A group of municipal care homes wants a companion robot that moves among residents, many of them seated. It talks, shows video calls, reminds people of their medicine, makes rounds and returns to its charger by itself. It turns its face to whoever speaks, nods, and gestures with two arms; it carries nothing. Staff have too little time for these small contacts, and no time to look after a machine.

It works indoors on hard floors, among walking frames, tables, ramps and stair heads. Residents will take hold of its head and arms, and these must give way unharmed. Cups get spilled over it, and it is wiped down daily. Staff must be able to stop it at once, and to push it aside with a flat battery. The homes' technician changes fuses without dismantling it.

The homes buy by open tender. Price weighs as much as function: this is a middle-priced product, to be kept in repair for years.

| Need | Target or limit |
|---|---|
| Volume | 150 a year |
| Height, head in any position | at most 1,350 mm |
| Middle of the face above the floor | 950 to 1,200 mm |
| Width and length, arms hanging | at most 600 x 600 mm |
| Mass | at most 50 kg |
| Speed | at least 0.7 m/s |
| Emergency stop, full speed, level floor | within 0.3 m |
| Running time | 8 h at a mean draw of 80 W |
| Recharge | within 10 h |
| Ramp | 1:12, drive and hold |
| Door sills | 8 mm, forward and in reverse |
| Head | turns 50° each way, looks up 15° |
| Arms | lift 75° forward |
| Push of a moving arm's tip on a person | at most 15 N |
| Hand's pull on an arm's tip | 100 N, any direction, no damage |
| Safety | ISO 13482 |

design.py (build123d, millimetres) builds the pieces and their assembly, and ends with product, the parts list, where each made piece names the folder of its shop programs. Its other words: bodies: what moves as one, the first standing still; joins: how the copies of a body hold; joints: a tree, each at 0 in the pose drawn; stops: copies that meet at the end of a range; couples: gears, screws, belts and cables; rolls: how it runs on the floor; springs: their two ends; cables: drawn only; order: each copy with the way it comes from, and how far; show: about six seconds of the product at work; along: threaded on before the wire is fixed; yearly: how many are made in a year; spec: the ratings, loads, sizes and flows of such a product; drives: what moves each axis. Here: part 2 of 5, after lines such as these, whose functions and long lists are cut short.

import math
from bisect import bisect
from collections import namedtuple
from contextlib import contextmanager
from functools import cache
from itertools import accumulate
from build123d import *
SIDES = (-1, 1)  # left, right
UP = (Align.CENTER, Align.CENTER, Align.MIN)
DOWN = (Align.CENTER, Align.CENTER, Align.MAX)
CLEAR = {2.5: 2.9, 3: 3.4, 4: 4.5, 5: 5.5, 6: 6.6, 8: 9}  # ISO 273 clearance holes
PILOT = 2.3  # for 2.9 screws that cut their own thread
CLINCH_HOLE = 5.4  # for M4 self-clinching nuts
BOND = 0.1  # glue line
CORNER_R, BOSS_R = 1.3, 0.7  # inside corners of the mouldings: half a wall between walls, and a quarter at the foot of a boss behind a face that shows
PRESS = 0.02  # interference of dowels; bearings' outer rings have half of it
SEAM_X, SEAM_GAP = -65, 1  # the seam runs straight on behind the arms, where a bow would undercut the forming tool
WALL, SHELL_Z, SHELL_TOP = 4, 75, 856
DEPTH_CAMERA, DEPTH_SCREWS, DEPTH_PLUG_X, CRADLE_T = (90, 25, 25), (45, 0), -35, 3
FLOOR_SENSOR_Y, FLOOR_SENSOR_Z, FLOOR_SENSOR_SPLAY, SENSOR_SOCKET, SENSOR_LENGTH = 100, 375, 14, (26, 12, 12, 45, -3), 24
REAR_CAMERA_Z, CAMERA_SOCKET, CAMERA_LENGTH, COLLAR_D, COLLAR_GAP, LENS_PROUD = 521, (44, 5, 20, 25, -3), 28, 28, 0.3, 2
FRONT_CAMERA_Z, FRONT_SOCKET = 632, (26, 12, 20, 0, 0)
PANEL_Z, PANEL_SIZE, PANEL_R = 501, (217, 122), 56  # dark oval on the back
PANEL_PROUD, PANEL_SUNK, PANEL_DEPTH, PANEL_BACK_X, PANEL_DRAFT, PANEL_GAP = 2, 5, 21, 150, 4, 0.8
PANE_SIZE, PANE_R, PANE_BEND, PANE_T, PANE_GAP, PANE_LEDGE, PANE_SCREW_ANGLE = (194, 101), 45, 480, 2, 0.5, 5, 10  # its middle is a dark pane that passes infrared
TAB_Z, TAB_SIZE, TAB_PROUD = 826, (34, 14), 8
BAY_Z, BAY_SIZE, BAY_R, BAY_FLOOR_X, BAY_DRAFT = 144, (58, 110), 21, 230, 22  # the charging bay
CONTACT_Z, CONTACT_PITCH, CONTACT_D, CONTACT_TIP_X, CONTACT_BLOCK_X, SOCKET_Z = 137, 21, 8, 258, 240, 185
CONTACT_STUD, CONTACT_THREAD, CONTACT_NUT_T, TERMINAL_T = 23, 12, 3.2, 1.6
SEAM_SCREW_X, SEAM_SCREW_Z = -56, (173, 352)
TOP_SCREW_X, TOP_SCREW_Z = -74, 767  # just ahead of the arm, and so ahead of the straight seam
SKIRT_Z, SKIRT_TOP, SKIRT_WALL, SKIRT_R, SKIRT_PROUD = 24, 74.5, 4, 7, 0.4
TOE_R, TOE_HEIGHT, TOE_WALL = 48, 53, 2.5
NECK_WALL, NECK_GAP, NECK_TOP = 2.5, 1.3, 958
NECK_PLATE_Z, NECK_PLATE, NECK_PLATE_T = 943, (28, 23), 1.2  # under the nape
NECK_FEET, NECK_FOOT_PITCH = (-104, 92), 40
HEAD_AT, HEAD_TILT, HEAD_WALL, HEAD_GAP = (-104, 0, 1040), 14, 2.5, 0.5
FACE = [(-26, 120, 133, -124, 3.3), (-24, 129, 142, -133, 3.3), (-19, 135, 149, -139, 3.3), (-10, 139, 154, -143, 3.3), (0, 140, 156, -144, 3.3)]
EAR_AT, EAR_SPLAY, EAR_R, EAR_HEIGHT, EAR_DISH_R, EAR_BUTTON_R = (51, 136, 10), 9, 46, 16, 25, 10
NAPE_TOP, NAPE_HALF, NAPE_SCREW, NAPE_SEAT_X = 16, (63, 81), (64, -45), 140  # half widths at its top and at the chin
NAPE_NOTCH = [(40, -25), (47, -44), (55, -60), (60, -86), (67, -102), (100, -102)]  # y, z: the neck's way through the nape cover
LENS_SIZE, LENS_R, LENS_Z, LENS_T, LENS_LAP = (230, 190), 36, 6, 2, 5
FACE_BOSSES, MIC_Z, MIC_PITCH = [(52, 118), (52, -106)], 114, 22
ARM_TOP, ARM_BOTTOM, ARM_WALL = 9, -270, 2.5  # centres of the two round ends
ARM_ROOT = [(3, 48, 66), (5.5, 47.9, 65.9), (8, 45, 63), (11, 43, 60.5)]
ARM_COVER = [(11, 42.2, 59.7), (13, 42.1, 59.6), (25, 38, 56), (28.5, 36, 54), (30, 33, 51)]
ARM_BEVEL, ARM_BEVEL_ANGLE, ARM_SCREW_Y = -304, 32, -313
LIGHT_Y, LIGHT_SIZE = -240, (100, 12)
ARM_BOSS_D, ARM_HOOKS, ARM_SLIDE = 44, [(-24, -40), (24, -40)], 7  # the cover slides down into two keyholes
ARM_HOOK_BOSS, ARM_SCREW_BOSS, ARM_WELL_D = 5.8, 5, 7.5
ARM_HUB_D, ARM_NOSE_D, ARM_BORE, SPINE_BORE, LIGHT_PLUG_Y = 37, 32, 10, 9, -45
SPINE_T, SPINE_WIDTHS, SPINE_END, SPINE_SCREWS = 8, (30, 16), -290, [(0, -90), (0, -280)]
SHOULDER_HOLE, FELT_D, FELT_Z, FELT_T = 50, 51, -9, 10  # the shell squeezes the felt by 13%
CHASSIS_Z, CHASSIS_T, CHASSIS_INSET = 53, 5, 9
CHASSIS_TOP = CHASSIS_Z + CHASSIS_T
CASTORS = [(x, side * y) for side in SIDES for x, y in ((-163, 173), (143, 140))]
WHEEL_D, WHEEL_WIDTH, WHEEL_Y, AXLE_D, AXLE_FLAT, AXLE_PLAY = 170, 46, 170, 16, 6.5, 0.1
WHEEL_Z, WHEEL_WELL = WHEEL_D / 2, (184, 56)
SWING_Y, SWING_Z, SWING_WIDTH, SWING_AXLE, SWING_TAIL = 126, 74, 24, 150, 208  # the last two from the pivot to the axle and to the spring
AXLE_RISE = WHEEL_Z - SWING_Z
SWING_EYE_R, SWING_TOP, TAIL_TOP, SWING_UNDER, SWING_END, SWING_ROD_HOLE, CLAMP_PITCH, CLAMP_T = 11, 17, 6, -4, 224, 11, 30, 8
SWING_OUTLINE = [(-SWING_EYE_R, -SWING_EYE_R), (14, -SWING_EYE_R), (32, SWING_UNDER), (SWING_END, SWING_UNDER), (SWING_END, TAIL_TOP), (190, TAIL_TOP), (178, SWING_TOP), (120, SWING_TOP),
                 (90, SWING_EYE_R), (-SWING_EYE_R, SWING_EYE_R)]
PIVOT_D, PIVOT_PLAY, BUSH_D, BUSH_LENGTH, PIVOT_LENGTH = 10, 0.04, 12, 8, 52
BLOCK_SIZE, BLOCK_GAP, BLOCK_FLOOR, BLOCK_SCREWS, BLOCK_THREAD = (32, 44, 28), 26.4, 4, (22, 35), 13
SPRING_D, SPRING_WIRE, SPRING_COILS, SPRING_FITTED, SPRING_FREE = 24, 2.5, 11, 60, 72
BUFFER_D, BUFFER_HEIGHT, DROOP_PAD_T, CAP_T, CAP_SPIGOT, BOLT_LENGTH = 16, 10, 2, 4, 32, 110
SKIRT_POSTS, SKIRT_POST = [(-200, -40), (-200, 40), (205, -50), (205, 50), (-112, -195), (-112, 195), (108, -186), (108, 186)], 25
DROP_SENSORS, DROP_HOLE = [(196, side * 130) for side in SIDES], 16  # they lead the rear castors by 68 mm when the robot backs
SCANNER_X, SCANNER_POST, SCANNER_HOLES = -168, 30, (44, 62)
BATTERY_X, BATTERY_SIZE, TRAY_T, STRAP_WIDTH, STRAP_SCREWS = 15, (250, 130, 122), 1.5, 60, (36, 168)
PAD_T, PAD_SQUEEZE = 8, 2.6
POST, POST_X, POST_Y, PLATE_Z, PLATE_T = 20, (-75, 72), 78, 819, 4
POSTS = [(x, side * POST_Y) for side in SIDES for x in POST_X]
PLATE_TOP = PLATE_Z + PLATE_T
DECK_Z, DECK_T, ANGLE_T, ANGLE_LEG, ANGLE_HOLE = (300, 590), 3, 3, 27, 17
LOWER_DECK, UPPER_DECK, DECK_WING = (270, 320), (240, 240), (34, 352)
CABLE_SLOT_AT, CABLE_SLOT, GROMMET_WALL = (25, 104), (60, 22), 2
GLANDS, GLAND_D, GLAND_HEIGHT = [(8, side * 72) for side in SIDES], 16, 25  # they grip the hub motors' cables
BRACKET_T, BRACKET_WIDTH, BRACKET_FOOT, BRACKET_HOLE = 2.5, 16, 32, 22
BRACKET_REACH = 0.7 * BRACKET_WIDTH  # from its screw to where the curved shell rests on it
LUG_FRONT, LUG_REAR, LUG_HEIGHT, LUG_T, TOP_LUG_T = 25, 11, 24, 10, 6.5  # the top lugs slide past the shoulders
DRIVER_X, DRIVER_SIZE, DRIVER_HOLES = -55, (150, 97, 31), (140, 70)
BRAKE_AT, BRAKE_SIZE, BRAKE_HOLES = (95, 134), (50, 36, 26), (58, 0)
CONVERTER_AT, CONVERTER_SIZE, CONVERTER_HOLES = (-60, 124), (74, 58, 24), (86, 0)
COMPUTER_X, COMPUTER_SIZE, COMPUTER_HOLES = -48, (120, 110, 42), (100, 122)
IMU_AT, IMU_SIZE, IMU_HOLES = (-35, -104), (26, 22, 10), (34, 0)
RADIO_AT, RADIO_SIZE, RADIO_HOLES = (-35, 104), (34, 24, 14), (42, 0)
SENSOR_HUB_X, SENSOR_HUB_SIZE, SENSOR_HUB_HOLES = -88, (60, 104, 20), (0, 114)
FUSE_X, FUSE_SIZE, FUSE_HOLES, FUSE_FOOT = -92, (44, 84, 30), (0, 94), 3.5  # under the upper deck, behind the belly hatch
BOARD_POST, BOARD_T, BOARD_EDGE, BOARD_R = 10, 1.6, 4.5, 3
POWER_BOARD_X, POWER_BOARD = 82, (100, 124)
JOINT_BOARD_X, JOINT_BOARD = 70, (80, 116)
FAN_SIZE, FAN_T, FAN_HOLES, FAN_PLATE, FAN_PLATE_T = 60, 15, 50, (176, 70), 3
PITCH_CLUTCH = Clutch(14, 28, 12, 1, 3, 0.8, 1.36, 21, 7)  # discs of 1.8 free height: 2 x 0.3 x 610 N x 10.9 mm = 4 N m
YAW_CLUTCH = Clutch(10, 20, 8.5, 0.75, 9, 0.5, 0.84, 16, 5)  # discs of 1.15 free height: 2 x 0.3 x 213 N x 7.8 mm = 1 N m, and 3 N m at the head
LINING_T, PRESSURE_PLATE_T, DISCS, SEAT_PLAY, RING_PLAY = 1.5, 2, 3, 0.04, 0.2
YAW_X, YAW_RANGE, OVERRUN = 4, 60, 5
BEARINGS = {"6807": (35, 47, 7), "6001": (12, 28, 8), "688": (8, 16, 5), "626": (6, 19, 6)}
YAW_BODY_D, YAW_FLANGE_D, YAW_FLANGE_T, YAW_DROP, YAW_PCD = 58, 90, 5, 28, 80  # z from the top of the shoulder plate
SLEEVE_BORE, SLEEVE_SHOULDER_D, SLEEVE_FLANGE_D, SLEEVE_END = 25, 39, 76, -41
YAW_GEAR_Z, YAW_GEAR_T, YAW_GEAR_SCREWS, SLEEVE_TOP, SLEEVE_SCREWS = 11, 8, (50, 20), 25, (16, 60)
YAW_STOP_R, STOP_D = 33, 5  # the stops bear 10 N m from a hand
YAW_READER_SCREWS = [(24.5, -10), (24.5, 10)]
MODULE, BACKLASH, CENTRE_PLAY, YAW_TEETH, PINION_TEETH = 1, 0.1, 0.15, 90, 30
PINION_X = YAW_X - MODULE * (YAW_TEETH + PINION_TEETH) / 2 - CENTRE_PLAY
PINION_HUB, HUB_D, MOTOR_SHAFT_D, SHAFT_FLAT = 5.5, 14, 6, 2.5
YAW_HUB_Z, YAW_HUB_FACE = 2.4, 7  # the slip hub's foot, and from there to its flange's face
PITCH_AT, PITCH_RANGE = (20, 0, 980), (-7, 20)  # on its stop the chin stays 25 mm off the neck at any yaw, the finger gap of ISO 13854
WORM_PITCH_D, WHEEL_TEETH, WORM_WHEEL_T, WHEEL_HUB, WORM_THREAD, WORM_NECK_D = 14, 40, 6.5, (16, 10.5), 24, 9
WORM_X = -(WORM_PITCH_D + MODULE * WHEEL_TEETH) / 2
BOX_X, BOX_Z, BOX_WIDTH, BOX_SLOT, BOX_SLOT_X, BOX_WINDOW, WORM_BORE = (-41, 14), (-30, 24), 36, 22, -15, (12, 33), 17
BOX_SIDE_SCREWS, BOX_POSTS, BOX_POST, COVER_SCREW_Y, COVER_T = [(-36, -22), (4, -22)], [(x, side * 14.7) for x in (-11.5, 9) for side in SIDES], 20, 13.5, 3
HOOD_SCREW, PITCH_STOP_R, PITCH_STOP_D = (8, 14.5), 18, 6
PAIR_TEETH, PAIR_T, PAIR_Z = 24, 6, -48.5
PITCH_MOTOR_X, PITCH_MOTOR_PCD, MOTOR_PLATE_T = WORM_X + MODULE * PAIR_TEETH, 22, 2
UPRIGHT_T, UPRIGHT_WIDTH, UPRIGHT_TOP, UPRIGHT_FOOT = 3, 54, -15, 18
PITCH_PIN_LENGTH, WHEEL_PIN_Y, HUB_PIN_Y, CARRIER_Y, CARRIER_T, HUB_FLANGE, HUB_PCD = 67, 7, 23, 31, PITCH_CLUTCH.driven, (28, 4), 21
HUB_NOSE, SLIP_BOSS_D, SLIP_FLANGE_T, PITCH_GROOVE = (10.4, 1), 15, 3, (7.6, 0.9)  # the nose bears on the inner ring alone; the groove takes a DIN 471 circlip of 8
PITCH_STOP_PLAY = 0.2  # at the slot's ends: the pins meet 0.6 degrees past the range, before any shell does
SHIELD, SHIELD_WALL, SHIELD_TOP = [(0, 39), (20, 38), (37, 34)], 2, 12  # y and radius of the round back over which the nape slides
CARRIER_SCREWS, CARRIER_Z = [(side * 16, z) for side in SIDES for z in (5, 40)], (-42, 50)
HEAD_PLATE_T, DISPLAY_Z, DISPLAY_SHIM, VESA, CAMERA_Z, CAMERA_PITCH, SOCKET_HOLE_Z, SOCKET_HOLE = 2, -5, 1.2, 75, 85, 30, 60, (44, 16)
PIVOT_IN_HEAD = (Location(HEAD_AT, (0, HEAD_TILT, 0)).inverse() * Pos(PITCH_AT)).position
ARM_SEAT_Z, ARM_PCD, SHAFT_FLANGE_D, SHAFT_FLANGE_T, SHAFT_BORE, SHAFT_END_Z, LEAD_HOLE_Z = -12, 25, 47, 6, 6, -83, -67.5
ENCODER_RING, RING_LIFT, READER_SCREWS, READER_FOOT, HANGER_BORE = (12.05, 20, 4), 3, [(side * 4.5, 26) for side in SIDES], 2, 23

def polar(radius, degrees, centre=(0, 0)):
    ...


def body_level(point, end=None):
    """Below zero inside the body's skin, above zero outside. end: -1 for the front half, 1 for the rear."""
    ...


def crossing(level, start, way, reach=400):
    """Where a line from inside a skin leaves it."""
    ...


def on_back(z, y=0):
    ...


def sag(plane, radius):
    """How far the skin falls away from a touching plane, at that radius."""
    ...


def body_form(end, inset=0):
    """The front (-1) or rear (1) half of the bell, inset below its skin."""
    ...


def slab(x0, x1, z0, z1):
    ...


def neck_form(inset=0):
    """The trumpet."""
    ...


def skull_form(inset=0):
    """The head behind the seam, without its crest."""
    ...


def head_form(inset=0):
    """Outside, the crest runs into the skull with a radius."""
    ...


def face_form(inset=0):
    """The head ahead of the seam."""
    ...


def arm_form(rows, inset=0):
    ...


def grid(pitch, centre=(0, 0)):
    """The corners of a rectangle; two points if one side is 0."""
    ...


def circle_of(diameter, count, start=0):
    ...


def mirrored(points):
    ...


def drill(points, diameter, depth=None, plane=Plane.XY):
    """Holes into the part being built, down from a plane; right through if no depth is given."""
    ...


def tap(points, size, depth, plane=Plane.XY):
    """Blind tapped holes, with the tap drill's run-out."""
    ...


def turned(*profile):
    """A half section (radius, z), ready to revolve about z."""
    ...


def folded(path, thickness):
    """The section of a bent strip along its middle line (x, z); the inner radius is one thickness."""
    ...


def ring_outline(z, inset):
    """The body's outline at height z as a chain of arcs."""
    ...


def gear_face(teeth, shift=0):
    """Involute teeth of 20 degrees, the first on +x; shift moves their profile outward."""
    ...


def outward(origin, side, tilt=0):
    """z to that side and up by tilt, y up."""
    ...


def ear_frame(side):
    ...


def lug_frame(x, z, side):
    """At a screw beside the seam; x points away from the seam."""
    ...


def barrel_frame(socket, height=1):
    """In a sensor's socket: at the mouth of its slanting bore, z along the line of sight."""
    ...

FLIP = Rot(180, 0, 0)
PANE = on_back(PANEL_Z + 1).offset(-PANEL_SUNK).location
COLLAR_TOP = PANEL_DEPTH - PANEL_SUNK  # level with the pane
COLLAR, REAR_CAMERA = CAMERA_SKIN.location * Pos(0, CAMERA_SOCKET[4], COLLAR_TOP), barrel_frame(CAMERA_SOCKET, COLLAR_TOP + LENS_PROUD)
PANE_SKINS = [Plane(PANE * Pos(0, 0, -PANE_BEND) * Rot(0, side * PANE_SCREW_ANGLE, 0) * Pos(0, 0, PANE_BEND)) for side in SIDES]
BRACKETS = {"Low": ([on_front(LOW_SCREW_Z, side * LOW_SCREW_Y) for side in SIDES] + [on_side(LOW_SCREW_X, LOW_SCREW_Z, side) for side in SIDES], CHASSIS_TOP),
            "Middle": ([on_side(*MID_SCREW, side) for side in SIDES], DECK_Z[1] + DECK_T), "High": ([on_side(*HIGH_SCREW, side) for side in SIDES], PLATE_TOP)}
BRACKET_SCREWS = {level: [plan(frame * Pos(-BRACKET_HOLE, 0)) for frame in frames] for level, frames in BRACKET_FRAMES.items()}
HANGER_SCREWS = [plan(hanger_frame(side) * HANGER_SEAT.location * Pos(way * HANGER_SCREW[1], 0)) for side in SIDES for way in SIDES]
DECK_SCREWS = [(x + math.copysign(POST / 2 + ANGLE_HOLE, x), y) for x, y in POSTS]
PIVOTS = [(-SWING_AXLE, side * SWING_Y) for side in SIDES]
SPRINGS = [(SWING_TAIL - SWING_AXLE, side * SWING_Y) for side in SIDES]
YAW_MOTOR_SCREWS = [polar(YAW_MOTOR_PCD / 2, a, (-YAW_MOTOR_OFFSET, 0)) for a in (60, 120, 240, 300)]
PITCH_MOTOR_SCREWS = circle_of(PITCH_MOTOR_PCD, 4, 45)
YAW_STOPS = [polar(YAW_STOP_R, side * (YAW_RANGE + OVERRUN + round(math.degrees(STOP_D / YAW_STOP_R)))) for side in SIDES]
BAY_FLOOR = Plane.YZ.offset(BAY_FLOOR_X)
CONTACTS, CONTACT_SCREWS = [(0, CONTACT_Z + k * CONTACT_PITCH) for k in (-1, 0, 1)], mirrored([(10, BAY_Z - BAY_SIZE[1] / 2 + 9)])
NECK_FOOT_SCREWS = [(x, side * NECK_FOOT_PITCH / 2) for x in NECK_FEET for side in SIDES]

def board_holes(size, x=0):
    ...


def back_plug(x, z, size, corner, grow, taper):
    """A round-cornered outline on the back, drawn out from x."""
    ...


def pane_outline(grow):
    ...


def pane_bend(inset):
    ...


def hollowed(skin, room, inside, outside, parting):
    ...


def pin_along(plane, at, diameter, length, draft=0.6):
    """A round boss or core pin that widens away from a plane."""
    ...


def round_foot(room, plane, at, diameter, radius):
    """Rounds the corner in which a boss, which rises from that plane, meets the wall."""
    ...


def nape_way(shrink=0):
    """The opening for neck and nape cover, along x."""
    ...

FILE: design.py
def face_rim_parts():
    front, bosses = Plane((-HEAD_PLATE_T, 0, 0), x_dir=(0, -1, 0), z_dir=(-1, 0, 0)), []
    length = -FACE[0][0] - HEAD_PLATE_T
    for at in mirrored(FACE_BOSSES):
        bosses.append(pin_along(front, at, 5.6, length) - Solid.make_cylinder(PILOT / 2, 9, front.shift_origin(front.from_local_coords(at))))
    with BuildPart() as window:
        with BuildSketch(front.offset(length - HEAD_WALL - 0.5)):
            with Locations((0, LENS_Z)):
                RectangleRounded(LENS_SIZE[0] - 2 * LENS_LAP, LENS_SIZE[1] - 2 * LENS_LAP, LENS_R - LENS_LAP)
            with Locations((0, MIC_Z)):
                with GridLocations(MIC_PITCH, 0, 4, 1):
                    Circle(1.2)
        extrude(amount=5, taper=-5)
    return face_form(), face_form(HEAD_WALL), bosses, window.solids(), front.offset(HEAD_GAP - HEAD_PLATE_T)


def make_face_rim():
    return hollowed(*face_rim_parts())


def arm_root_parts():
    bottom, top = ARM_ROOT[0][0], ARM_ROOT[-1][0]
    with BuildPart() as holes:
        with BuildSketch(Plane.XY.offset(top - ARM_WALL - 0.5)):
            with Locations(*SPINE_SCREWS):  # wide, as plastic and spine grow unlike
                Circle(2.5)
            with Locations(*ARM_HOOKS):
                with Locations((0, ARM_SLIDE / 2)):
                    SlotCenterToCenter(ARM_SLIDE, 3.3, rotation=90)
                with Locations((0, ARM_SLIDE)):
                    Circle(3.2)
        extrude(amount=ARM_WALL + 1)
    cup = pin_along(Plane.XY.offset(ARM_SEAT_Z), (0, 0), ARM_BOSS_D - 0.5, top - 1 - ARM_SEAT_Z)
    boss = pin_along(Plane.XY.offset(bottom), (0, ARM_SCREW_Y), ARM_SCREW_BOSS, top - 1 - bottom)
    hollow = pin_along(Plane.XY.offset(ARM_SEAT_Z + ARM_WALL), (0, 0), ARM_BOSS_D - 0.5 - 2 * ARM_WALL, 30)
    sunk = [hollow.fillet(CORNER_R, hollow.edges().group_by(Axis.Z)[0]), Solid.make_cylinder(0.85, 10, Plane((0, ARM_SCREW_Y, bottom - 0.5)))]
    sunk.append(Solid.make_cylinder(ARM_NOSE_D / 2 + 0.15, 4, Plane.XY.offset(ARM_SEAT_Z - 0.5)))
    room = arm_form([(bottom - 1, *(r + 0.2 for r in ARM_ROOT[0][1:])), (top - ARM_WALL, *(r + 0.3 for r in ARM_ROOT[2][1:]))], ARM_WALL)
    room = room.fillet(ARM_WALL, room.edges().group_by(Axis.Z)[-1]).cut(cup, boss)
    for at, diameter in (((0, 0), ARM_BOSS_D), ((0, ARM_SCREW_Y), ARM_SCREW_BOSS)):
        room = round_foot(room, Plane.XY.offset(bottom), at, diameter, CORNER_R)
    return arm_form(ARM_ROOT), room, [cup, boss], [*sunk, *holes.solids()]


def make_arm_root():
    skin, room, inside, sunk = arm_root_parts()
    with BuildPart() as root:
        add(skin)
        add(room, mode=Mode.SUBTRACT)
        add(inside)
        add(sunk, mode=Mode.SUBTRACT)
    return root.part


def arm_cover_parts():
    bottom, top = ARM_COVER[0][0], ARM_COVER[-1][0]
    bevel = Plane((0, ARM_BEVEL, top), x_dir=(1, 0, 0), z_dir=(0, -polar(1, ARM_BEVEL_ANGLE)[1], polar(1, ARM_BEVEL_ANGLE)[0]))
    room = arm_form([(bottom - 1, *(r + 0.6 for r in ARM_COVER[0][1:])), ARM_COVER[2], (top - ARM_WALL, *ARM_COVER[3][1:])], ARM_WALL)
    room = room.fillet(ARM_WALL, [edge for edge in room.edges() if min((edge @ 0).Z, (edge @ 1).Z) > bottom]).split(bevel.offset(-ARM_WALL), Keep.BOTTOM).solid()
    room = room.fillet(CORNER_R, room.faces().filter_by(bevel)[0].edges())
    rim = Plane.XY.offset(bottom)
    for at, diameter in (*((at, ARM_HOOK_BOSS) for at in ARM_HOOKS), ((0, ARM_SCREW_Y), ARM_WELL_D)):
        room = round_foot(room - pin_along(rim, at, diameter, 18), rim, at, diameter, BOSS_R)
    room = room.fuse(*(Solid.make_cone(PILOT / 2 + 0.05, PILOT / 2 - 0.1, 15, Plane((*at, bottom))) for at in ARM_HOOKS))
    with BuildPart() as slot:
        with BuildSketch(Plane.XY.offset(top - ARM_WALL - 0.5)):
            with Locations((0, LIGHT_Y)):
                SlotOverall(*LIGHT_SIZE, rotation=90)
        extrude(amount=5, taper=-5)
    sunk = [slot.part, pin_along(Plane.XY.offset(bottom + ARM_WALL), (0, ARM_SCREW_Y), 4.4, 20), Solid.make_cylinder(1.2, 4, Plane((0, ARM_SCREW_Y, bottom - 0.5)))]
    return arm_form(ARM_COVER).split(bevel, Keep.BOTTOM), room, [], sunk, None


def make_arm_cover():
    return hollowed(*arm_cover_parts())


# ================================================================ printed covers and fittings
def make_back_panel():
    """A raised rim with a ledge for the pane; it is bonded into the recess by two feet, which take the pane's screws."""
    def plug(grow):
        return back_plug(PANEL_BACK_X, PANEL_Z, PANEL_SIZE, PANEL_R, grow, -PANEL_DRAFT)

    def form(inset):
        return (plug(-inset - PANEL_GAP) & body_form(1, inset - PANEL_PROUD)) - PANE * (pane_outline(PANE_GAP + inset) - pane_bend(PANE_T + BOND + inset))

    with BuildPart() as feet:
        with Locations(*[skin.offset(-PANE_T - BOND) for skin in PANE_SKINS]):
            Cylinder(6, 30, align=DOWN)
            with Locations((0, 0, -0.5)):  # out to the ledge
                Box(34, 11, 29, align=DOWN)
            Hole(PILOT / 2, 9)
        add(body_form(1, PANEL_DEPTH - BOND), mode=Mode.SUBTRACT)
    with BuildPart() as panel:
        add(form(0))
        add([form(HEAD_WALL), body_form(1, PANEL_DEPTH / 2 + 1), PANE * pane_outline(-PANE_LEDGE)], mode=Mode.SUBTRACT)
        add(feet.part)
    return panel.part


def make_socket(socket):
    """A plug in a shell's wall that aims a sensor.."""
    hole, length, barrel, _, _ = socket
    with BuildPart() as plug:
        Cylinder(hole / 2 + 2, 1, align=UP)
        Cylinder(hole / 2 - BOND, length, align=DOWN)
        with Locations(barrel_frame(socket)):
            Cylinder(barrel / 2 + BOND, 100, mode=Mode.SUBTRACT)
    return plug.part


def make_sensor_socket():
    return make_socket(SENSOR_SOCKET)


def make_front_socket():
    return make_socket(FRONT_SOCKET)


def make_camera_socket():
    """Its collar fills the hole in the back pane, and keeps the camera's flash out of the recess.."""
    hole, length, barrel, _, lower = CAMERA_SOCKET
    with BuildPart() as plug:
        Cylinder(hole / 2 + 2, 1, align=UP)
        Cylinder(hole / 2 - BOND, length, align=DOWN)
        Cone(hole / 2, COLLAR_D / 2 + 5, COLLAR_TOP - PANE_T - 1, align=UP)
        with Locations((0, lower, 0)):
            Cylinder(COLLAR_D / 2, COLLAR_TOP, align=UP)
        with Locations(REAR_CAMERA):
            Cylinder(barrel / 2 + BOND, 100, mode=Mode.SUBTRACT)
    return plug.part


def make_neck_plate():
    with BuildPart() as plate:
        with BuildSketch(Plane.YZ):
            with Locations((0, NECK_PLATE_Z)):
                RectangleRounded(*NECK_PLATE, 2)
                with GridLocations(NECK_PLATE[0] / 2, 0, 2, 1):
                    SlotOverall(NECK_PLATE[1] / 3, 2, rotation=90, mode=Mode.SUBTRACT)
        extrude(amount=80)
        add(neck_form(-BOND - NECK_PLATE_T), mode=Mode.INTERSECT)
        add(neck_form(-BOND), mode=Mode.SUBTRACT)
    return plate.part


def make_nape_cover():
    with BuildPart() as cover:
        add(head_form())
        add(head_form(HEAD_WALL).cut(*(pin_along(Plane.YZ.offset(NAPE_SEAT_X), at, 9, 40) for at in mirrored([NAPE_SCREW]))), mode=Mode.SUBTRACT)
        add(nape_way(HEAD_GAP), mode=Mode.INTERSECT)
        with BuildSketch(Plane.YZ.offset(-10)):
            Polygon(*[(-y, z) for y, z in NAPE_NOTCH[::-1]], *NAPE_NOTCH, (100, -200), (-100, -200), align=None)
        extrude(amount=220, mode=Mode.SUBTRACT)
        drill(mirrored([NAPE_SCREW]), 6, 40, Plane.YZ.offset(NAPE_SEAT_X + HEAD_WALL + 40))
        drill(mirrored([NAPE_SCREW]), 3.2, 10, Plane.YZ.offset(NAPE_SEAT_X + 5))
    return cover.part


def make_left_ear():
    dish, rest = EAR_HEIGHT - 6, EAR_HEIGHT - 8.5
    with BuildPart() as disc:
        with BuildSketch(Plane.XZ) as half:
            Polygon((EAR_R, -12), (EAR_R, EAR_HEIGHT), (EAR_DISH_R, EAR_HEIGHT), (EAR_DISH_R - 8, dish), (EAR_BUTTON_R + 1.3, dish), (EAR_BUTTON_R + 1.3, rest), (19, rest),
                    (EAR_DISH_R + 2, EAR_HEIGHT - 2.5), (EAR_R - 10, EAR_HEIGHT - 2.5), (EAR_R - 3, EAR_HEIGHT - 10), (EAR_R - 3, -12), align=None)
            fillet(half.vertices().sort_by_distance((EAR_R, EAR_HEIGHT))[0], 14)
            fillet([half.vertices().sort_by_distance(at)[0] for at in ((EAR_DISH_R, EAR_HEIGHT), (EAR_DISH_R - 8, dish))], 8)
        revolve(axis=Axis.Z)
        with Locations((0, 0, rest)):
            Cylinder(EAR_BUTTON_R, 5.5, align=UP)
            with PolarLocations(EAR_BUTTON_R + 0.5, 3):  # the sound leaves between these spokes
                Box(4, 2, 1.5, align=UP)
        fillet(disc.edges().filter_by(GeomType.CIRCLE).filter_by(lambda e: abs(e.radius - EAR_BUTTON_R) < 0.01).sort_by(Axis.Z)[-1], 1.5)
    with BuildPart() as ear:
        add(ear_frame(-1) * disc.part)
        add(skull_form(-BOND), mode=Mode.SUBTRACT)
    return ear.part


def make_right_ear():
    with BuildPart() as ear:
        add(mirror(make_left_ear(), Plane.XZ, mode=Mode.PRIVATE))
    return ear.part


def make_left_toe():
    with BuildPart() as toe:
        with BuildSketch(Plane((*CASTORS[0], SKIRT_Z), x_dir=(1, 1, 0), z_dir=(1, -1, 0))):
            Ellipse(TOE_R, TOE_HEIGHT)
            Ellipse(TOE_R - 2 * TOE_WALL, TOE_HEIGHT - 2 * TOE_WALL, mode=Mode.SUBTRACT)
            Rectangle(2 * TOE_R, 2 * TOE_HEIGHT, align=(Align.MIN, Align.MIN), mode=Mode.INTERSECT)
        revolve(axis=Axis((*CASTORS[0], 0), (0, 0, 1)))
        add(body_form(-1, -SKIRT_PROUD - 2 * BOND), mode=Mode.SUBTRACT)
    return toe.part


def make_right_toe():
    with BuildPart() as toe:
        add(mirror(make_left_toe(), Plane.XZ, mode=Mode.PRIVATE))
    return toe.part


def make_collar_tab():
    skin = on_back(TAB_Z)
    with BuildPart() as tab:
        with Locations((skin.origin.X + TAB_PROUD - 10, 0, TAB_Z)):
            Box(20, *TAB_SIZE)
        fillet(tab.edges(), 3)
        drill([(0, TAB_Z)], 2, 3, Plane.YZ.offset(skin.origin.X + TAB_PROUD))
        add(body_form(1, -BOND), mode=Mode.SUBTRACT)
    return tab.part


def make_contact_block():
    with BuildPart() as block:
        with BuildSketch(BAY_FLOOR):
            with Locations((0, CONTACT_Z)):
                RectangleRounded(46, 3 * CONTACT_PITCH + 2, 3)
        extrude(amount=CONTACT_BLOCK_X - BAY_FLOOR_X)
        with BuildSketch(BAY_FLOOR):
            with Locations((0, CONTACT_SCREWS[0][1] + 5)):
                RectangleRounded(32, 20, 5)
        extrude(amount=3)
        drill(CONTACTS, 4.2, plane=BAY_FLOOR)
        drill(CONTACT_SCREWS, CLEAR[3], plane=BAY_FLOOR)
    return block.part


def make_seam_lug(screw_x, z, thickness):
    """It takes a screw of one shell, and is bonded into the other while both stand screwed together as its jig.."""
    frame = lug_frame(screw_x, z, -1)
    face = [(x, frame.to_local_coords(crossing(body_level, frame.from_local_coords((x, 0, -20)), frame.z_dir, 40)).Z - WALL - BOND)
            for x in (-LUG_FRONT, -17, -abs(SEAM_X - screw_x), 0, LUG_REAR)]
    with BuildPart() as lug:
        with BuildSketch(Plane.XZ):
            Polygon(*face, (LUG_REAR, -WALL - thickness), (-8, -WALL - thickness), (-LUG_FRONT, -WALL - thickness / 2 - 1), align=None)
        extrude(amount=LUG_HEIGHT / 2, both=True)
        drill([(0, 0)], 5)
    return lug.part


def make_lower_seam_lug():
    return make_seam_lug(SEAM_SCREW_X, SEAM_SCREW_Z[1], LUG_T)


def make_upper_seam_lug():
    return make_seam_lug(TOP_SCREW_X, TOP_SCREW_Z, TOP_LUG_T)


def make_neck_foot(x):
    """Bonded under the cone and screwed to the shoulder plate.."""
    with BuildPart() as foot:
        with BuildSketch(Plane.XY.offset(PLATE_TOP)):
            with Locations((x, 0)):
                SlotCenterToCenter(NECK_FOOT_PITCH, 12, rotation=90)
        extrude(amount=60)
        add(neck_form(NECK_WALL + BOND), mode=Mode.INTERSECT)
        with BuildSketch(Plane.YZ):
            with Locations((0, PLATE_TOP)):
                RectangleRounded(NECK_FOOT_PITCH - 12, 36, 8)
        extrude(amount=200, both=True, mode=Mode.SUBTRACT)
        drill([(x, side * NECK_FOOT_PITCH / 2) for side in SIDES], PILOT, 11, Plane.XY.offset(PLATE_TOP + 11))
    return foot.part


def make_front_neck_foot():
    return make_neck_foot(NECK_FEET[0])


def make_rear_neck_foot():
    return make_neck_foot(NECK_FEET[1])


def make_camera_cradle():
    """Bonded into the chest wedge by its feet."""
    leg, (_, width, depth) = DEPTH_CAMERA[0] / 2 + 0.5, DEPTH_CAMERA
    half = [(leg, -depth), (leg, 0), (leg + 14, 0), (leg + 14, -CRADLE_T), (leg + CRADLE_T, -CRADLE_T), (leg + CRADLE_T, -depth - CRADLE_T)]
    with BuildPart() as cradle:
        with BuildSketch(Plane.XZ):
            Polygon(*half, *[(-x, z) for x, z in half[::-1]], align=None)
        extrude(amount=width / 2, both=True)
        drill(grid(DEPTH_SCREWS), CLEAR[3])
        drill([(DEPTH_PLUG_X, 0)], 12)
    return cradle.part


def make_knuckle_cover():
    """The dark hood over the worm wheel. Its back is round about the pivot and fills the notch in the nape, so that no finger gets in as the head nods."""
    outer = [(radius, side * y) for side in SIDES for y, radius in SHIELD[::side][side > 0:]]
    with BuildPart() as shield:
        with BuildSketch():
            with BuildLine():
                skin, inside = Spline(*outer), Spline(*[(radius - SHIELD_WALL, y) for radius, y in outer])
                Line(skin @ 0, inside @ 0)
                Line(skin @ 1, inside @ 1)
            make_face()
            with Locations(*[(SHIELD[0][1] - SHIELD_WALL + 0.2, side * (BOX_WIDTH / 2 - 1)) for side in SIDES]):  # two ribs
                Rectangle(SHIELD[0][1] - 25, 2, align=(Align.MAX, Align.CENTER))
        revolve(axis=Axis.Y)
        add(slab(23, 60, NECK_TOP + 1.5 - PITCH_AT[2], SHIELD_TOP), mode=Mode.INTERSECT)
    with BuildPart() as hood:
        with BuildSketch(Plane.XZ):
            with BuildLine():
                FilletPolyline((BOX_SLOT_X + 2, BOX_Z[1] + 1), (23.5, BOX_Z[1] + 1), (23.5, -20), radius=9)
            trace(line_width=2)
        extrude(amount=BOX_WIDTH / 2, both=True)
        add(shield.part)
        drill([(HOOD_SCREW[0], side * HOOD_SCREW[1]) for side in SIDES], CLEAR[3], 4, Plane.XY.offset(BOX_Z[1] + 3))
    return hood.part


def make_face_window():
    with BuildPart() as lens:
        with BuildSketch():
            RectangleRounded(*LENS_SIZE, LENS_R)
        extrude(amount=LENS_T)
    return lens.part


def make_arm_lens():
    with BuildPart() as lens:
        with BuildSketch():
            SlotOverall(LIGHT_SIZE[0] + 8, LIGHT_SIZE[1] + 8, rotation=90)
        extrude(amount=LENS_T)
    return lens.part


def make_felt_ring():
    with BuildPart() as ring:
        Cylinder(FELT_D / 2, FELT_T, align=UP)
        drill([(0, 0)], ARM_BOSS_D - 0.5)
    return ring.part


def make_charging_pin():
    tip = CONTACT_TIP_X - CONTACT_BLOCK_X
    with BuildPart() as pin:
        revolve(turned((0, -CONTACT_STUD), (1.5, -CONTACT_STUD), (2, 0.5 - CONTACT_STUD), (2, 0), (CONTACT_D / 2, 0), (CONTACT_D / 2, tip), (0, tip)), axis=Axis.Z)
        fillet(pin.edges().filter_by(GeomType.CIRCLE).sort_by(Axis.Z)[-1], 2)
    return pin.part


# ================================================================ chassis and suspension
CHASSIS_TAPS = {3: grid(SCANNER_HOLES, (SCANNER_X, 0)), 4: SKIRT_POSTS + BRACKET_SCREWS["Low"], 5: grid(STRAP_SCREWS, (BATTERY_X, 0)), 6: SPRINGS, 8: DROP_SENSORS}


def make_chassis_plate():
    with BuildPart() as plate:
        with BuildSketch():
            add(ring_outline(CHASSIS_Z, CHASSIS_INSET))
            with Locations(*[(0, side * WHEEL_Y) for side in SIDES]):
                RectangleRounded(*WHEEL_WELL, 8, mode=Mode.SUBTRACT)
        extrude(amount=CHASSIS_T)
        drill(CASTORS, CLEAR[8])
        drill(POSTS + [at for pivot in PIVOTS for at in grid(BLOCK_SCREWS, pivot)], CLEAR[5])
        for size, points in CHASSIS_TAPS.items():
            drill(points, size)
    return plate.part


def make_pivot_block():
    with BuildPart() as block:
        Box(*BLOCK_SIZE, align=UP)
        with Locations((0, 0, BLOCK_FLOOR)):
            Box(BLOCK_SIZE[0], BLOCK_GAP, BLOCK_SIZE[2], align=UP, mode=Mode.SUBTRACT)
        drill([(0, SWING_Z - CHASSIS_TOP)], PIVOT_D, plane=Plane.XZ)
        tap(grid(BLOCK_SCREWS), 5, BLOCK_THREAD, Plane(FLIP))
    return block.part


def swing_arm_outline():
    with BuildSketch(Plane.XZ) as outline:
        Polygon(*SWING_OUTLINE, align=None)
        fillet(outline.vertices().group_by(Axis.X)[0], SWING_EYE_R - 1)
        fillet(outline.vertices().filter_by(lambda v: 0 < v.X < SWING_TAIL), 12)
        fillet(outline.vertices().group_by(Axis.X)[-1], 3)
        with Locations((SWING_AXLE, AXLE_RISE + (AXLE_D + AXLE_PLAY) / 2)):
            SlotCenterToCenter(AXLE_D, AXLE_D + AXLE_PLAY, rotation=90, mode=Mode.SUBTRACT)
    return outline.sketch


def make_swing_arm():
    with BuildPart() as arm:
        extrude(swing_arm_outline(), amount=SWING_WIDTH / 2, both=True)
        drill([(0, 0)], BUSH_D, plane=Plane.XZ)
        drill([(SWING_TAIL, 0)], SWING_ROD_HOLE)
        tap(grid((CLAMP_PITCH, 0), (SWING_AXLE, 0)), 6, 12, Plane.XY.offset(SWING_TOP))
    return arm.part


def make_axle_clamp():
    with BuildPart() as clamp:
        with BuildSketch():
            RectangleRounded(CLAMP_PITCH + 20, SWING_WIDTH, 4)
        extrude(amount=CLAMP_T)
        drill(grid((CLAMP_PITCH, 0)), CLEAR[6])
    return clamp.part


PIVOT_GROOVE = BLOCK_SIZE[1] / 2 + 0.2


def make_pivot_pin():
    radius, end = (PIVOT_D - PIVOT_PLAY) / 2, PIVOT_LENGTH / 2
    with BuildPart() as pin:  # grooves for DIN 6799 clips of size 8
        half = [(radius, PIVOT_GROOVE), (4, PIVOT_GROOVE), (4, PIVOT_GROOVE + 1.05), (radius, PIVOT_GROOVE + 1.05), (radius, end - 0.6), (radius - 0.6, end), (0, end)]
        revolve(turned(*[(r, -z) for r, z in half[::-1]], *half), axis=Axis.Z)
    return pin.part

def make_wheel_spring():
    with BuildPart() as spring:
        Cylinder(SPRING_D / 2, SPRING_FITTED, align=UP)
        drill([(0, 0)], SPRING_D - 2 * SPRING_WIRE)
    return spring.part


def make_spring_cap():
    bore, spigot = CLEAR[6] / 2, SPRING_D / 2 - SPRING_WIRE - 1
    with BuildPart() as cap:
        revolve(turned((bore, -CAP_SPIGOT), (spigot - 1, -CAP_SPIGOT), (spigot, 1 - CAP_SPIGOT), (spigot, 0), (SPRING_D / 2 + 0.5, 0), (SPRING_D / 2 + 0.5, CAP_T), (bore, CAP_T)), axis=Axis.Z)
    return cap.part


TRAY_HALF = BATTERY_SIZE[0] / 2 + 2.5
TRAY_PATH = [(-TRAY_HALF, 18), (-TRAY_HALF, TRAY_T / 2), (TRAY_HALF, TRAY_T / 2), (TRAY_HALF, 18)]
STRAP_HALF, STRAP_RISE = BATTERY_SIZE[1] / 2 + 2.5, BATTERY_SIZE[2] + PAD_T - PAD_SQUEEZE + TRAY_T / 2
STRAP_PATH = [(-STRAP_SCREWS[1] / 2 - 9, TRAY_T / 2), (-STRAP_HALF, TRAY_T / 2), (-STRAP_HALF, STRAP_RISE), (STRAP_HALF, STRAP_RISE), (STRAP_HALF, TRAY_T / 2),
              (STRAP_SCREWS[1] / 2 + 9, TRAY_T / 2)]


def make_battery_tray():
    with BuildPart() as tray:
        extrude(folded(TRAY_PATH, TRAY_T), amount=BATTERY_SIZE[1] / 2, both=True)
        with BuildSketch():
            RectangleRounded(STRAP_WIDTH, STRAP_SCREWS[1] + 18, 4)
        extrude(amount=TRAY_T)
        drill(grid(STRAP_SCREWS), CLEAR[5])
    return tray.part


def make_battery_strap():
    with BuildPart() as strap:
        extrude(folded(STRAP_PATH, TRAY_T), amount=STRAP_WIDTH / 2, both=True)
        drill(grid(STRAP_SCREWS[::-1]), CLEAR[5])
    return strap.part


def make_battery_pad():
    with BuildPart() as pad:
        Box(STRAP_WIDTH - 4, BATTERY_SIZE[1] - 10, PAD_T, align=UP)
    return pad.part


# ================================================================ frame
def post_section():
    """20 x 20 profile with 6 mm slots."""
    half = POST / 2
    with BuildSketch() as section:
        RectangleRounded(POST, POST, 1.5)
        with PolarLocations(0, 4):
            Polygon((half, -3.1), (half, 3.1), (half - 1.8, 3.1), (half - 1.8, 5.5), (half - 3.4, 5.5), (half - 6.2, 2.7), (half - 6.2, -2.7), (half - 3.4, -5.5), (half - 1.8, -5.5),
                    (half - 1.8, -3.1), align=None, mode=Mode.SUBTRACT)
        Circle(2.1, mode=Mode.SUBTRACT)
    return section.sketch


POST_LENGTH, POST_THREAD = PLATE_Z - CHASSIS_TOP, 16


def make_post():
    with BuildPart() as post:
        extrude(post_section(), amount=POST_LENGTH)
        drill([(0, 0, POST_THREAD), (0, 0, POST_LENGTH)], 5, POST_THREAD)
    return post.part


ANGLE_PATH = [(ANGLE_T / 2, -ANGLE_LEG), (ANGLE_T / 2, -ANGLE_T / 2), (ANGLE_LEG, -ANGLE_T / 2)]


def make_deck_angle():
    with BuildPart() as angle:
        extrude(folded(ANGLE_PATH, ANGLE_T), amount=POST / 2, both=True)
        drill([(ANGLE_HOLE, 0)], CLINCH_HOLE)
        drill([(0, -ANGLE_HOLE)], CLEAR[5], plane=Plane.YZ)
    return angle.part


DRIVER_SCREWS, COMPUTER_SCREWS, IMU_SCREWS = grid(DRIVER_HOLES, (DRIVER_X, 0)), grid(COMPUTER_HOLES, (COMPUTER_X, 0)), grid(IMU_HOLES, IMU_AT)
RADIO_SCREWS, SENSOR_HUB_SCREWS, BRAKE_SCREWS = grid(RADIO_HOLES, RADIO_AT), grid(SENSOR_HUB_HOLES, (SENSOR_HUB_X, 0)), grid(BRAKE_HOLES, BRAKE_AT)
FUSE_SCREWS = grid(FUSE_HOLES, (FUSE_X, 0))
CONVERTERS = [(CONVERTER_AT[0], side * CONVERTER_AT[1]) for side in SIDES]
CONVERTER_SCREWS = [at for centre in CONVERTERS for at in grid(CONVERTER_HOLES, centre)]
CABLE_SLOTS = [(CABLE_SLOT_AT[0], side * CABLE_SLOT_AT[1]) for side in SIDES]
LOWER_DECK_HOLES = {3: DRIVER_SCREWS + BRAKE_SCREWS + CONVERTER_SCREWS + SENSOR_HUB_SCREWS + board_holes(POWER_BOARD, POWER_BOARD_X), GLAND_D + 0.3: GLANDS}
UPPER_DECK_HOLES = {3: COMPUTER_SCREWS + IMU_SCREWS + RADIO_SCREWS + FUSE_SCREWS + board_holes(JOINT_BOARD, JOINT_BOARD_X), CLINCH_HOLE: BRACKET_SCREWS["Middle"]}


def make_deck(size, holes, wings=False):
    with BuildPart() as deck:
        with BuildSketch():
            RectangleRounded(*size, 12)
            if wings:
                with Locations((BRACKET_SCREWS["Middle"][0][0], 0)):
                    RectangleRounded(*DECK_WING, 6)
            with Locations(*POSTS):
                RectangleRounded(POST + 1, POST + 1, 1, mode=Mode.SUBTRACT)
            with Locations(*CABLE_SLOTS):
                SlotOverall(*CABLE_SLOT, mode=Mode.SUBTRACT)
        extrude(amount=DECK_T)
        drill(DECK_SCREWS, CLEAR[4])
        for diameter, points in holes.items():
            drill(points, diameter)
    return deck.part


def make_lower_deck():
    return make_deck(LOWER_DECK, LOWER_DECK_HOLES)


def make_upper_deck():
    return make_deck(UPPER_DECK, UPPER_DECK_HOLES, wings=True)


SHOULDER_PLATE_TAPS = {4: [(YAW_X + x, y) for x, y in circle_of(YAW_PCD, 4, 45)] + BRACKET_SCREWS["High"]}


def make_shoulder_plate():
    with BuildPart() as plate:
        extrude(ring_outline(PLATE_TOP, 13), amount=PLATE_T)
        drill([(YAW_X, 0)], YAW_BODY_D + 0.4)
        drill([(PINION_X, 0)], 12.4)
        drill([(PINION_X + x, y) for x, y in YAW_MOTOR_SCREWS] + NECK_FOOT_SCREWS, CLEAR[3])
        drill(POSTS, CLEAR[5])
        drill(HANGER_SCREWS, CLEAR[4])
        drill(SHOULDER_PLATE_TAPS[4], 4)
    return plate.part


def bracket_shape(level):
    """The middle line of a shell bracket, and the plane of its screw."""
    skins, foot_z = BRACKETS[level]
    skin = skins[-1]
    tilt = math.degrees(math.asin(skin.z_dir.Z))
    rise = skin.origin.Z - skin.z_dir.Z * (WALL + BOND + sag(skin, BRACKET_REACH)) - foot_z
    x, z = polar(-BRACKET_T / 2, tilt, (0, rise))
    corner = (x + (z - BRACKET_T / 2) * math.tan(math.radians(tilt)), BRACKET_T / 2)
    path = [(-BRACKET_FOOT, BRACKET_T / 2), corner, polar(math.copysign(8, rise), 90 + tilt, (x, z))]
    return path, Plane((0, 0, rise), x_dir=(0, 1, 0), z_dir=(polar(1, tilt)[0], 0, polar(1, tilt)[1]))


def make_shell_bracket(level):
    path, seat = bracket_shape(level)
    with BuildPart() as bracket:
        extrude(folded(path, BRACKET_T), amount=BRACKET_WIDTH / 2, both=True)
        drill([(0, 0)], CLINCH_HOLE, BRACKET_T + 2, seat.offset(1))
        with BuildSketch():
            with Locations((-BRACKET_HOLE, 0)):
                SlotCenterToCenter(4, CLEAR[4])
        extrude(amount=BRACKET_T, mode=Mode.SUBTRACT)
    return bracket.part


def make_low_shell_bracket():
    return make_shell_bracket("Low")


def make_middle_shell_bracket():
    return make_shell_bracket("Middle")


def make_high_shell_bracket():
    return make_shell_bracket("High")


def make_fan_plate():
    with BuildPart() as plate:
        with BuildSketch():
            RectangleRounded(FAN_SIZE + 10, FAN_PLATE[1], 5)
            RectangleRounded(FAN_PLATE[0], 24, 5)
        extrude(amount=FAN_PLATE_T)
        drill([(0, 0)], FAN_SIZE - 3)
        drill(grid((FAN_HOLES, FAN_HOLES)), CLINCH_HOLE)
        drill(grid((2 * POST_Y, 0)), CLEAR[5])
    return plate.part


def make_board(size):
    with BuildPart() as board:
        with BuildSketch():
            RectangleRounded(*size, BOARD_R)
        extrude(amount=BOARD_T)
        drill(board_holes(size), 3.2)
    return board.part


def make_power_board():
    return make_board(POWER_BOARD)


def make_joint_board():
    return make_board(JOINT_BOARD)


# ================================================================ the neck's slip clutches
def stack(clutch):
    """Heights over the face of the hub's flange: pressure plate, discs, nut and the hub's end."""
    plate = clutch.driven + 2 * LINING_T
    nut = plate + PRESSURE_PLATE_T + DISCS * clutch.disc_set
    return plate, plate + PRESSURE_PLATE_T, nut, math.ceil(nut + clutch.nut_t + 0.5)


def make_clutch_hub(clutch, bore, boss):
    """The flange's face lies on z = 0, with the threaded seat above it. boss: the half section below, from the flange's rim to the far end."""
    seat, flange, (plate, _, _, end) = (clutch.seat - SEAT_PLAY) / 2, clutch.outside / 2, stack(clutch)
    with BuildPart() as hub:
        revolve(turned((bore / 2, end), (seat - 0.5, end), (seat, end - 0.5), (seat, 0), (flange, 0), *boss, (bore / 2, boss[-1][1])), axis=Axis.Z)
        with Locations(*[(0, side * (clutch.flats / 2 + 2), plate - LINING_T / 2) for side in SIDES]):
            Box(clutch.seat, 4, end, align=UP, mode=Mode.SUBTRACT)
    return hub.part


def make_pressure_plate(clutch):
    with BuildPart() as plate:
        Cylinder(clutch.outside / 2, PRESSURE_PLATE_T, align=UP)
        with BuildSketch():
            Circle((clutch.seat + RING_PLAY) / 2)
            Rectangle(clutch.outside, clutch.flats + RING_PLAY, mode=Mode.INTERSECT)
        extrude(amount=PRESSURE_PLATE_T, mode=Mode.SUBTRACT)
    return plate.part


def make_pitch_pressure_plate():
    return make_pressure_plate(PITCH_CLUTCH)


def make_yaw_pressure_plate():
    return make_pressure_plate(YAW_CLUTCH)


# ================================================================ head yaw
def bearing_bore(bearing, bottom, top):
    """The bore of a housing with a seat at each end, from the top down."""
    _, outside, width = BEARINGS[bearing]
    seat = (outside - PRESS / 2) / 2
    return [(seat + 0.5, top), (seat, top - 0.5), (seat, top - width), (seat - 1.5, top - width), (seat - 1.5, bottom + width), (seat, bottom + width), (seat, bottom + 0.5), (seat + 0.5, bottom)]


def make_yaw_housing():
    body, flange = YAW_BODY_D / 2, YAW_FLANGE_D / 2
    with BuildPart() as housing:
        revolve(turned((body - 0.5, -YAW_DROP), (body, 0.5 - YAW_DROP), (body, 0), (flange, 0), (flange, YAW_FLANGE_T), *bearing_bore("6807", -YAW_DROP, YAW_FLANGE_T)), axis=Axis.Z)
        drill(circle_of(YAW_PCD, 4, 45), CLEAR[4])
        drill(YAW_STOPS, STOP_D - PRESS)
        tap(YAW_READER_SCREWS, 2.5, 6, Plane((0, 0, -YAW_DROP), x_dir=(1, 0, 0), z_dir=(0, 0, -1)))
    return housing.part


def make_yaw_sleeve():
    journal, bore, shoulder, flange, seat = BEARINGS["6807"][0] / 2, SLEEVE_BORE / 2, SLEEVE_SHOULDER_D / 2 - 0.03, SLEEVE_FLANGE_D / 2, YAW_GEAR_Z + YAW_GEAR_T
    with BuildPart() as sleeve:  # the groove takes a DIN 471 circlip of 35
        revolve(turned((bore, SLEEVE_END), (journal - 0.8, SLEEVE_END), (journal, SLEEVE_END + 0.8), (journal, -YAW_DROP - 1.6), (journal - 1, -YAW_DROP - 1.6), (journal - 1, -YAW_DROP),
                       (journal, -YAW_DROP), (journal, YAW_FLANGE_T), (shoulder - 0.4, YAW_FLANGE_T), (shoulder, YAW_FLANGE_T + 0.4), (shoulder, seat), (flange, seat), (flange, SLEEVE_TOP),
                       (bore + 1, SLEEVE_TOP), (bore, SLEEVE_TOP - 1)), axis=Axis.Z)
        drill(grid(SLEEVE_SCREWS), 4)
        drill(grid(YAW_GEAR_SCREWS), CLEAR[3])
        drill([(YAW_STOP_R, 0)], STOP_D - PRESS)
    return sleeve.part


def make_yaw_gear():
    with BuildPart() as gear:
        extrude(gear_face(YAW_TEETH), amount=YAW_GEAR_T, dir=(0, 0, 1))
        drill([(0, 0)], SLEEVE_SHOULDER_D)
        drill(grid(YAW_GEAR_SCREWS), 3)
        drill([(YAW_STOP_R, 0)], STOP_D + 0.1)
    return gear.part


def make_yaw_slip_hub():
    under, boss = PINION_HUB - YAW_HUB_FACE, HUB_D / 2
    with BuildPart() as hub:
        add(make_clutch_hub(YAW_CLUTCH, MOTOR_SHAFT_D, [(YAW_CLUTCH.outside / 2, under), (boss, under), (boss, -YAW_HUB_FACE)]))
        drill([(0, PINION_HUB / 2 - YAW_HUB_FACE)], 3, boss, Plane.XZ.offset(boss))  # set screw on the shaft's flat
    return hub.part


def make_yaw_pinion():
    with BuildPart() as pinion:
        extrude(gear_face(PINION_TEETH), amount=YAW_CLUTCH.driven, dir=(0, 0, 1))
        drill([(0, 0)], YAW_CLUTCH.seat)
    return pinion.part


# ================================================================ head pitch
def make_pitch_gear():
    with BuildPart() as pinion:
        Cylinder(HUB_D / 2, PINION_HUB, align=UP)
        extrude(Pos(0, 0, PINION_HUB) * gear_face(PAIR_TEETH), amount=PAIR_T, dir=(0, 0, 1))
        drill([(0, 0)], MOTOR_SHAFT_D)
        drill([(0, PINION_HUB / 2)], 3, HUB_D / 2, Plane.XZ.offset(HUB_D / 2))  # set screw on the shaft's flat
    return pinion.part


UPRIGHT_Y, PITCH_RISE = (BOX_WIDTH + UPRIGHT_T) / 2, PITCH_AT[2] - PLATE_TOP - SLEEVE_TOP
UPRIGHT_PATH = [(UPRIGHT_Y, PITCH_RISE + UPRIGHT_TOP), (UPRIGHT_Y, UPRIGHT_T / 2), (UPRIGHT_Y + UPRIGHT_FOOT, UPRIGHT_T / 2)]


def make_neck_upright():
    with BuildPart() as upright:
        extrude(folded(UPRIGHT_PATH, UPRIGHT_T), amount=UPRIGHT_WIDTH / 2, both=True)
        drill(grid((0, SLEEVE_SCREWS[0]), (SLEEVE_SCREWS[1] / 2, 0)), CLEAR[4])
        drill([(YAW_X - PITCH_AT[0] - x, PITCH_RISE + z) for x, z in BOX_SIDE_SCREWS], CLEAR[4], plane=Plane.YZ)
    return upright.part


PITCH_READER = outward((0, -BOX_WIDTH / 2, 0), -1) * Rot(0, 0, 90)  # on the left cheek, ahead of the pivot
COVER_SCREWS, HOOD_SCREWS = [(WORM_X, side * COVER_SCREW_Y) for side in SIDES], [(HOOD_SCREW[0], side * HOOD_SCREW[1]) for side in SIDES]


def make_pitch_gearbox():
    top, bottom = Plane.XY.offset(BOX_Z[1]), Plane((0, 0, BOX_Z[0]), x_dir=(1, 0, 0), z_dir=(0, 0, -1))
    cheek = (BOX_WIDTH - BOX_SLOT) / 2
    with BuildPart() as box:
        with Locations((sum(BOX_X) / 2, 0, BOX_Z[0])):
            Box(BOX_X[1] - BOX_X[0], BOX_WIDTH, BOX_Z[1] - BOX_Z[0], align=UP)
        with BuildSketch(Plane.YZ.offset(BOX_SLOT_X)):
            Rectangle(BOX_SLOT, 100)
        extrude(amount=40, mode=Mode.SUBTRACT)
        with BuildSketch(Plane.YZ.offset(WORM_X)):  # where wheel and worm meet
            RectangleRounded(*BOX_WINDOW, 4.5)
        extrude(amount=20, mode=Mode.SUBTRACT)
        drill([(WORM_X, 0)], WORM_BORE)
        for face in (top, bottom):
            drill([(WORM_X, 0)], BEARINGS["626"][1] - PRESS / 2, BEARINGS["626"][2], face)
            tap(COVER_SCREWS, 3, 7, face)
        tap(HOOD_SCREWS, 3, 7, top)
        tap(BOX_POSTS, 3, 7, bottom)
        drill([(0, 0)], BEARINGS["688"][1] - 2, plane=Plane.XZ)
        for side in SIDES:
            face = Plane(outward((0, side * BOX_WIDTH / 2, 0), side))
            drill([(0, 0)], BEARINGS["688"][1] - PRESS / 2, BEARINGS["688"][2], face)
            front, rear = ((-side * x, z) for x, z in BOX_SIDE_SCREWS)
            tap([front], 4, 6, face)
            drill([rear], 4, cheek, face)
            drill([(0, PITCH_STOP_R)], PITCH_STOP_D - PRESS, cheek, face)
        tap(READER_SCREWS, 2.5, 5, Plane(PITCH_READER))
    return box.part


WORM_LEAD, WORM_TIP, WORM_ROOT = math.pi * MODULE, WORM_PITCH_D / 2 + MODULE, WORM_PITCH_D / 2 - 1.25 * MODULE
WORM_SHOULDERS = (BOX_Z[0] + BEARINGS["626"][2] + 0.1, BOX_Z[1] - BEARINGS["626"][2] - 0.1)


def worm_gap(radius):
    """The width of the worm's groove at that radius."""
    return WORM_LEAD / 2 + 2 * (radius - WORM_PITCH_D / 2) * math.tan(math.radians(20))


def make_worm():
    journal, neck, (low, high), half = MOTOR_SHAFT_D / 2, WORM_NECK_D / 2, WORM_SHOULDERS, WORM_THREAD / 2
    groove = Face(Wire.make_polygon([(r, 0, way * worm_gap(r) / 2) for r, way in ((WORM_ROOT, -1), (WORM_TIP + 0.2, -1), (WORM_TIP + 0.2, 1), (WORM_ROOT, 1))]))
    turn = Solid.sweep(groove, Edge.make_helix(WORM_LEAD, WORM_LEAD, WORM_PITCH_D / 2), is_frenet=True)
    with BuildPart() as worm:
        revolve(turned((0, PAIR_Z), (journal - 0.4, PAIR_Z), (journal, PAIR_Z + 0.4), (journal, low), (neck, low), (neck, -half), (WORM_TIP, -half), (WORM_TIP, half), (neck, half), (neck, high),
                       (journal, high), (journal, BOX_Z[1] - 0.4), (journal - 0.4, BOX_Z[1]), (0, BOX_Z[1])).rotate(Axis.Z, 50), axis=Axis.Z)
        for k in range(-5, 5):
            add(Pos(0, 0, k * WORM_LEAD) * turn, mode=Mode.SUBTRACT)
        with Locations((0, -SHAFT_FLAT - 2, PAIR_Z)):
            Box(10, 4, 8, align=UP, mode=Mode.SUBTRACT)
    return worm.part


PITCH_BORE, SLIP_FACE_Y, NOSE_Y = BEARINGS["688"][0] + 0.02, CARRIER_Y - LINING_T, BOX_WIDTH / 2 + 0.05


def make_slip_hub():
    """Pinned to the right end of the pitch pin."""
    nose, boss, foot = HUB_NOSE[0] / 2, SLIP_BOSS_D / 2, NOSE_Y - SLIP_FACE_Y
    with BuildPart() as hub:
        add(make_clutch_hub(PITCH_CLUTCH, PITCH_BORE, [(PITCH_CLUTCH.outside / 2, -SLIP_FLANGE_T), (boss, -SLIP_FLANGE_T), (boss, foot + HUB_NOSE[1]), (nose, foot + HUB_NOSE[1]), (nose, foot)]))
        drill([(0, HUB_PIN_Y - SLIP_FACE_Y)], 3, plane=Plane.YZ)
    return hub.part


def make_worm_cover():
    with BuildPart() as cover:
        with BuildSketch():
            RectangleRounded(24, BOX_WIDTH - 0.5, 3)
        extrude(amount=COVER_T)
        drill([(0, 0)], WORM_BORE - 2)
        drill(grid((0, 2 * COVER_SCREW_Y)), CLEAR[3])
    return cover.part


def make_motor_plate():
    with BuildPart() as plate:
        with BuildSketch():
            with Locations((PITCH_MOTOR_X + 1, 0)):
                RectangleRounded(32, BOX_WIDTH - 0.4, 3)
        extrude(amount=MOTOR_PLATE_T)
        drill([(PITCH_MOTOR_X, 0)], 14.2)
        drill([(PITCH_MOTOR_X + x, y) for x, y in PITCH_MOTOR_SCREWS] + BOX_POSTS, 3.2)
    return plate.part


def make_pitch_pin():
    radius, end, groove, near = BEARINGS["688"][0] / 2, PITCH_PIN_LENGTH / 2, PITCH_GROOVE[0] / 2, -CARRIER_Y
    far = near - PITCH_GROOVE[1]
    with BuildPart() as pin:
        revolve(turned((0, -end), (radius - 0.5, -end), (radius, 0.5 - end), (radius, far), (groove, far), (groove, near), (radius, near), (radius, end - 0.5), (radius - 0.5, end), (0, end)),
                axis=Axis.Z)
        drill([(0, z) for z in (WHEEL_PIN_Y, HUB_PIN_Y)], 3, plane=Plane.YZ)
    return pin.part


FREE_BORE = BEARINGS["688"][0] + 0.05


def make_head_hub():
    """It turns on the pitch pin's left end only while the clutch slips."""
    bore, nose, barrel, flange, step, under = FREE_BORE / 2, HUB_NOSE[0] / 2, BEARINGS["6001"][0] / 2, HUB_FLANGE[0] / 2, NOSE_Y + HUB_NOSE[1], CARRIER_Y - HUB_FLANGE[1]
    with BuildPart() as hub:
        revolve(turned((bore, NOSE_Y), (nose, NOSE_Y), (nose, step), (barrel, step), (barrel, under), (flange, under), (flange, CARRIER_Y), (bore, CARRIER_Y)), axis=Axis.Z)
        drill(circle_of(HUB_PCD, 4, 45), 3, HUB_FLANGE[1], Plane.XY.offset(CARRIER_Y))
    return hub.part


CARRIER_HALF, CARRIER_LENGTH = CARRIER_Y + CARRIER_T / 2, round(PIVOT_IN_HEAD.X + 14)
CARRIER_PIVOT = (PIVOT_IN_HEAD.Z, PIVOT_IN_HEAD.X)
CARRIER_PATH = [(CARRIER_T, CARRIER_T / 2), (CARRIER_HALF, CARRIER_T / 2), (CARRIER_HALF, CARRIER_LENGTH)]


def make_right_head_carrier():
    pivot = CARRIER_PIVOT
    with BuildPart() as carrier:
        extrude(folded(CARRIER_PATH, CARRIER_T), amount=60, both=True)
        with BuildSketch(Plane.YZ) as arm:
            Polygon((CARRIER_Z[0], -1), (CARRIER_Z[1], -1), (CARRIER_Z[1], 14), (pivot[0] + 27, CARRIER_LENGTH - 30), (pivot[0] + 27, CARRIER_LENGTH), (CARRIER_Z[0], CARRIER_LENGTH), align=None)
            fillet(arm.vertices().group_by(Axis.Y)[-1], 13)
            with Locations(pivot):
                Circle(PITCH_CLUTCH.seat / 2, mode=Mode.SUBTRACT)
            stop = Edge.make_circle(PITCH_STOP_R, start_angle=-HEAD_TILT - PITCH_RANGE[1], end_angle=-HEAD_TILT - PITCH_RANGE[0])
            SlotArc(Pos(*pivot) * stop, PITCH_STOP_D + 2 * PITCH_STOP_PLAY, mode=Mode.SUBTRACT)
            with Locations((-4, 50)):
                SlotOverall(60, 40, rotation=90, mode=Mode.SUBTRACT)
        extrude(amount=50, both=True, mode=Mode.INTERSECT)
        drill(CARRIER_SCREWS, CLEAR[4], 5, Plane.XY.offset(4))
    return carrier.part


def make_left_head_carrier():
    with BuildPart() as carrier:
        add(mirror(make_right_head_carrier(), Plane.YZ, mode=Mode.PRIVATE))
        drill([polar(HUB_PCD / 2, angle - HEAD_TILT, CARRIER_PIVOT) for angle in range(45, 360, 90)], CLEAR[3], plane=Plane.YZ)
    return carrier.part


DISPLAY_SCREWS, CAMERA_SCREWS = grid((VESA, VESA), (0, DISPLAY_Z)), grid((CAMERA_PITCH, 0), (0, CAMERA_Z))
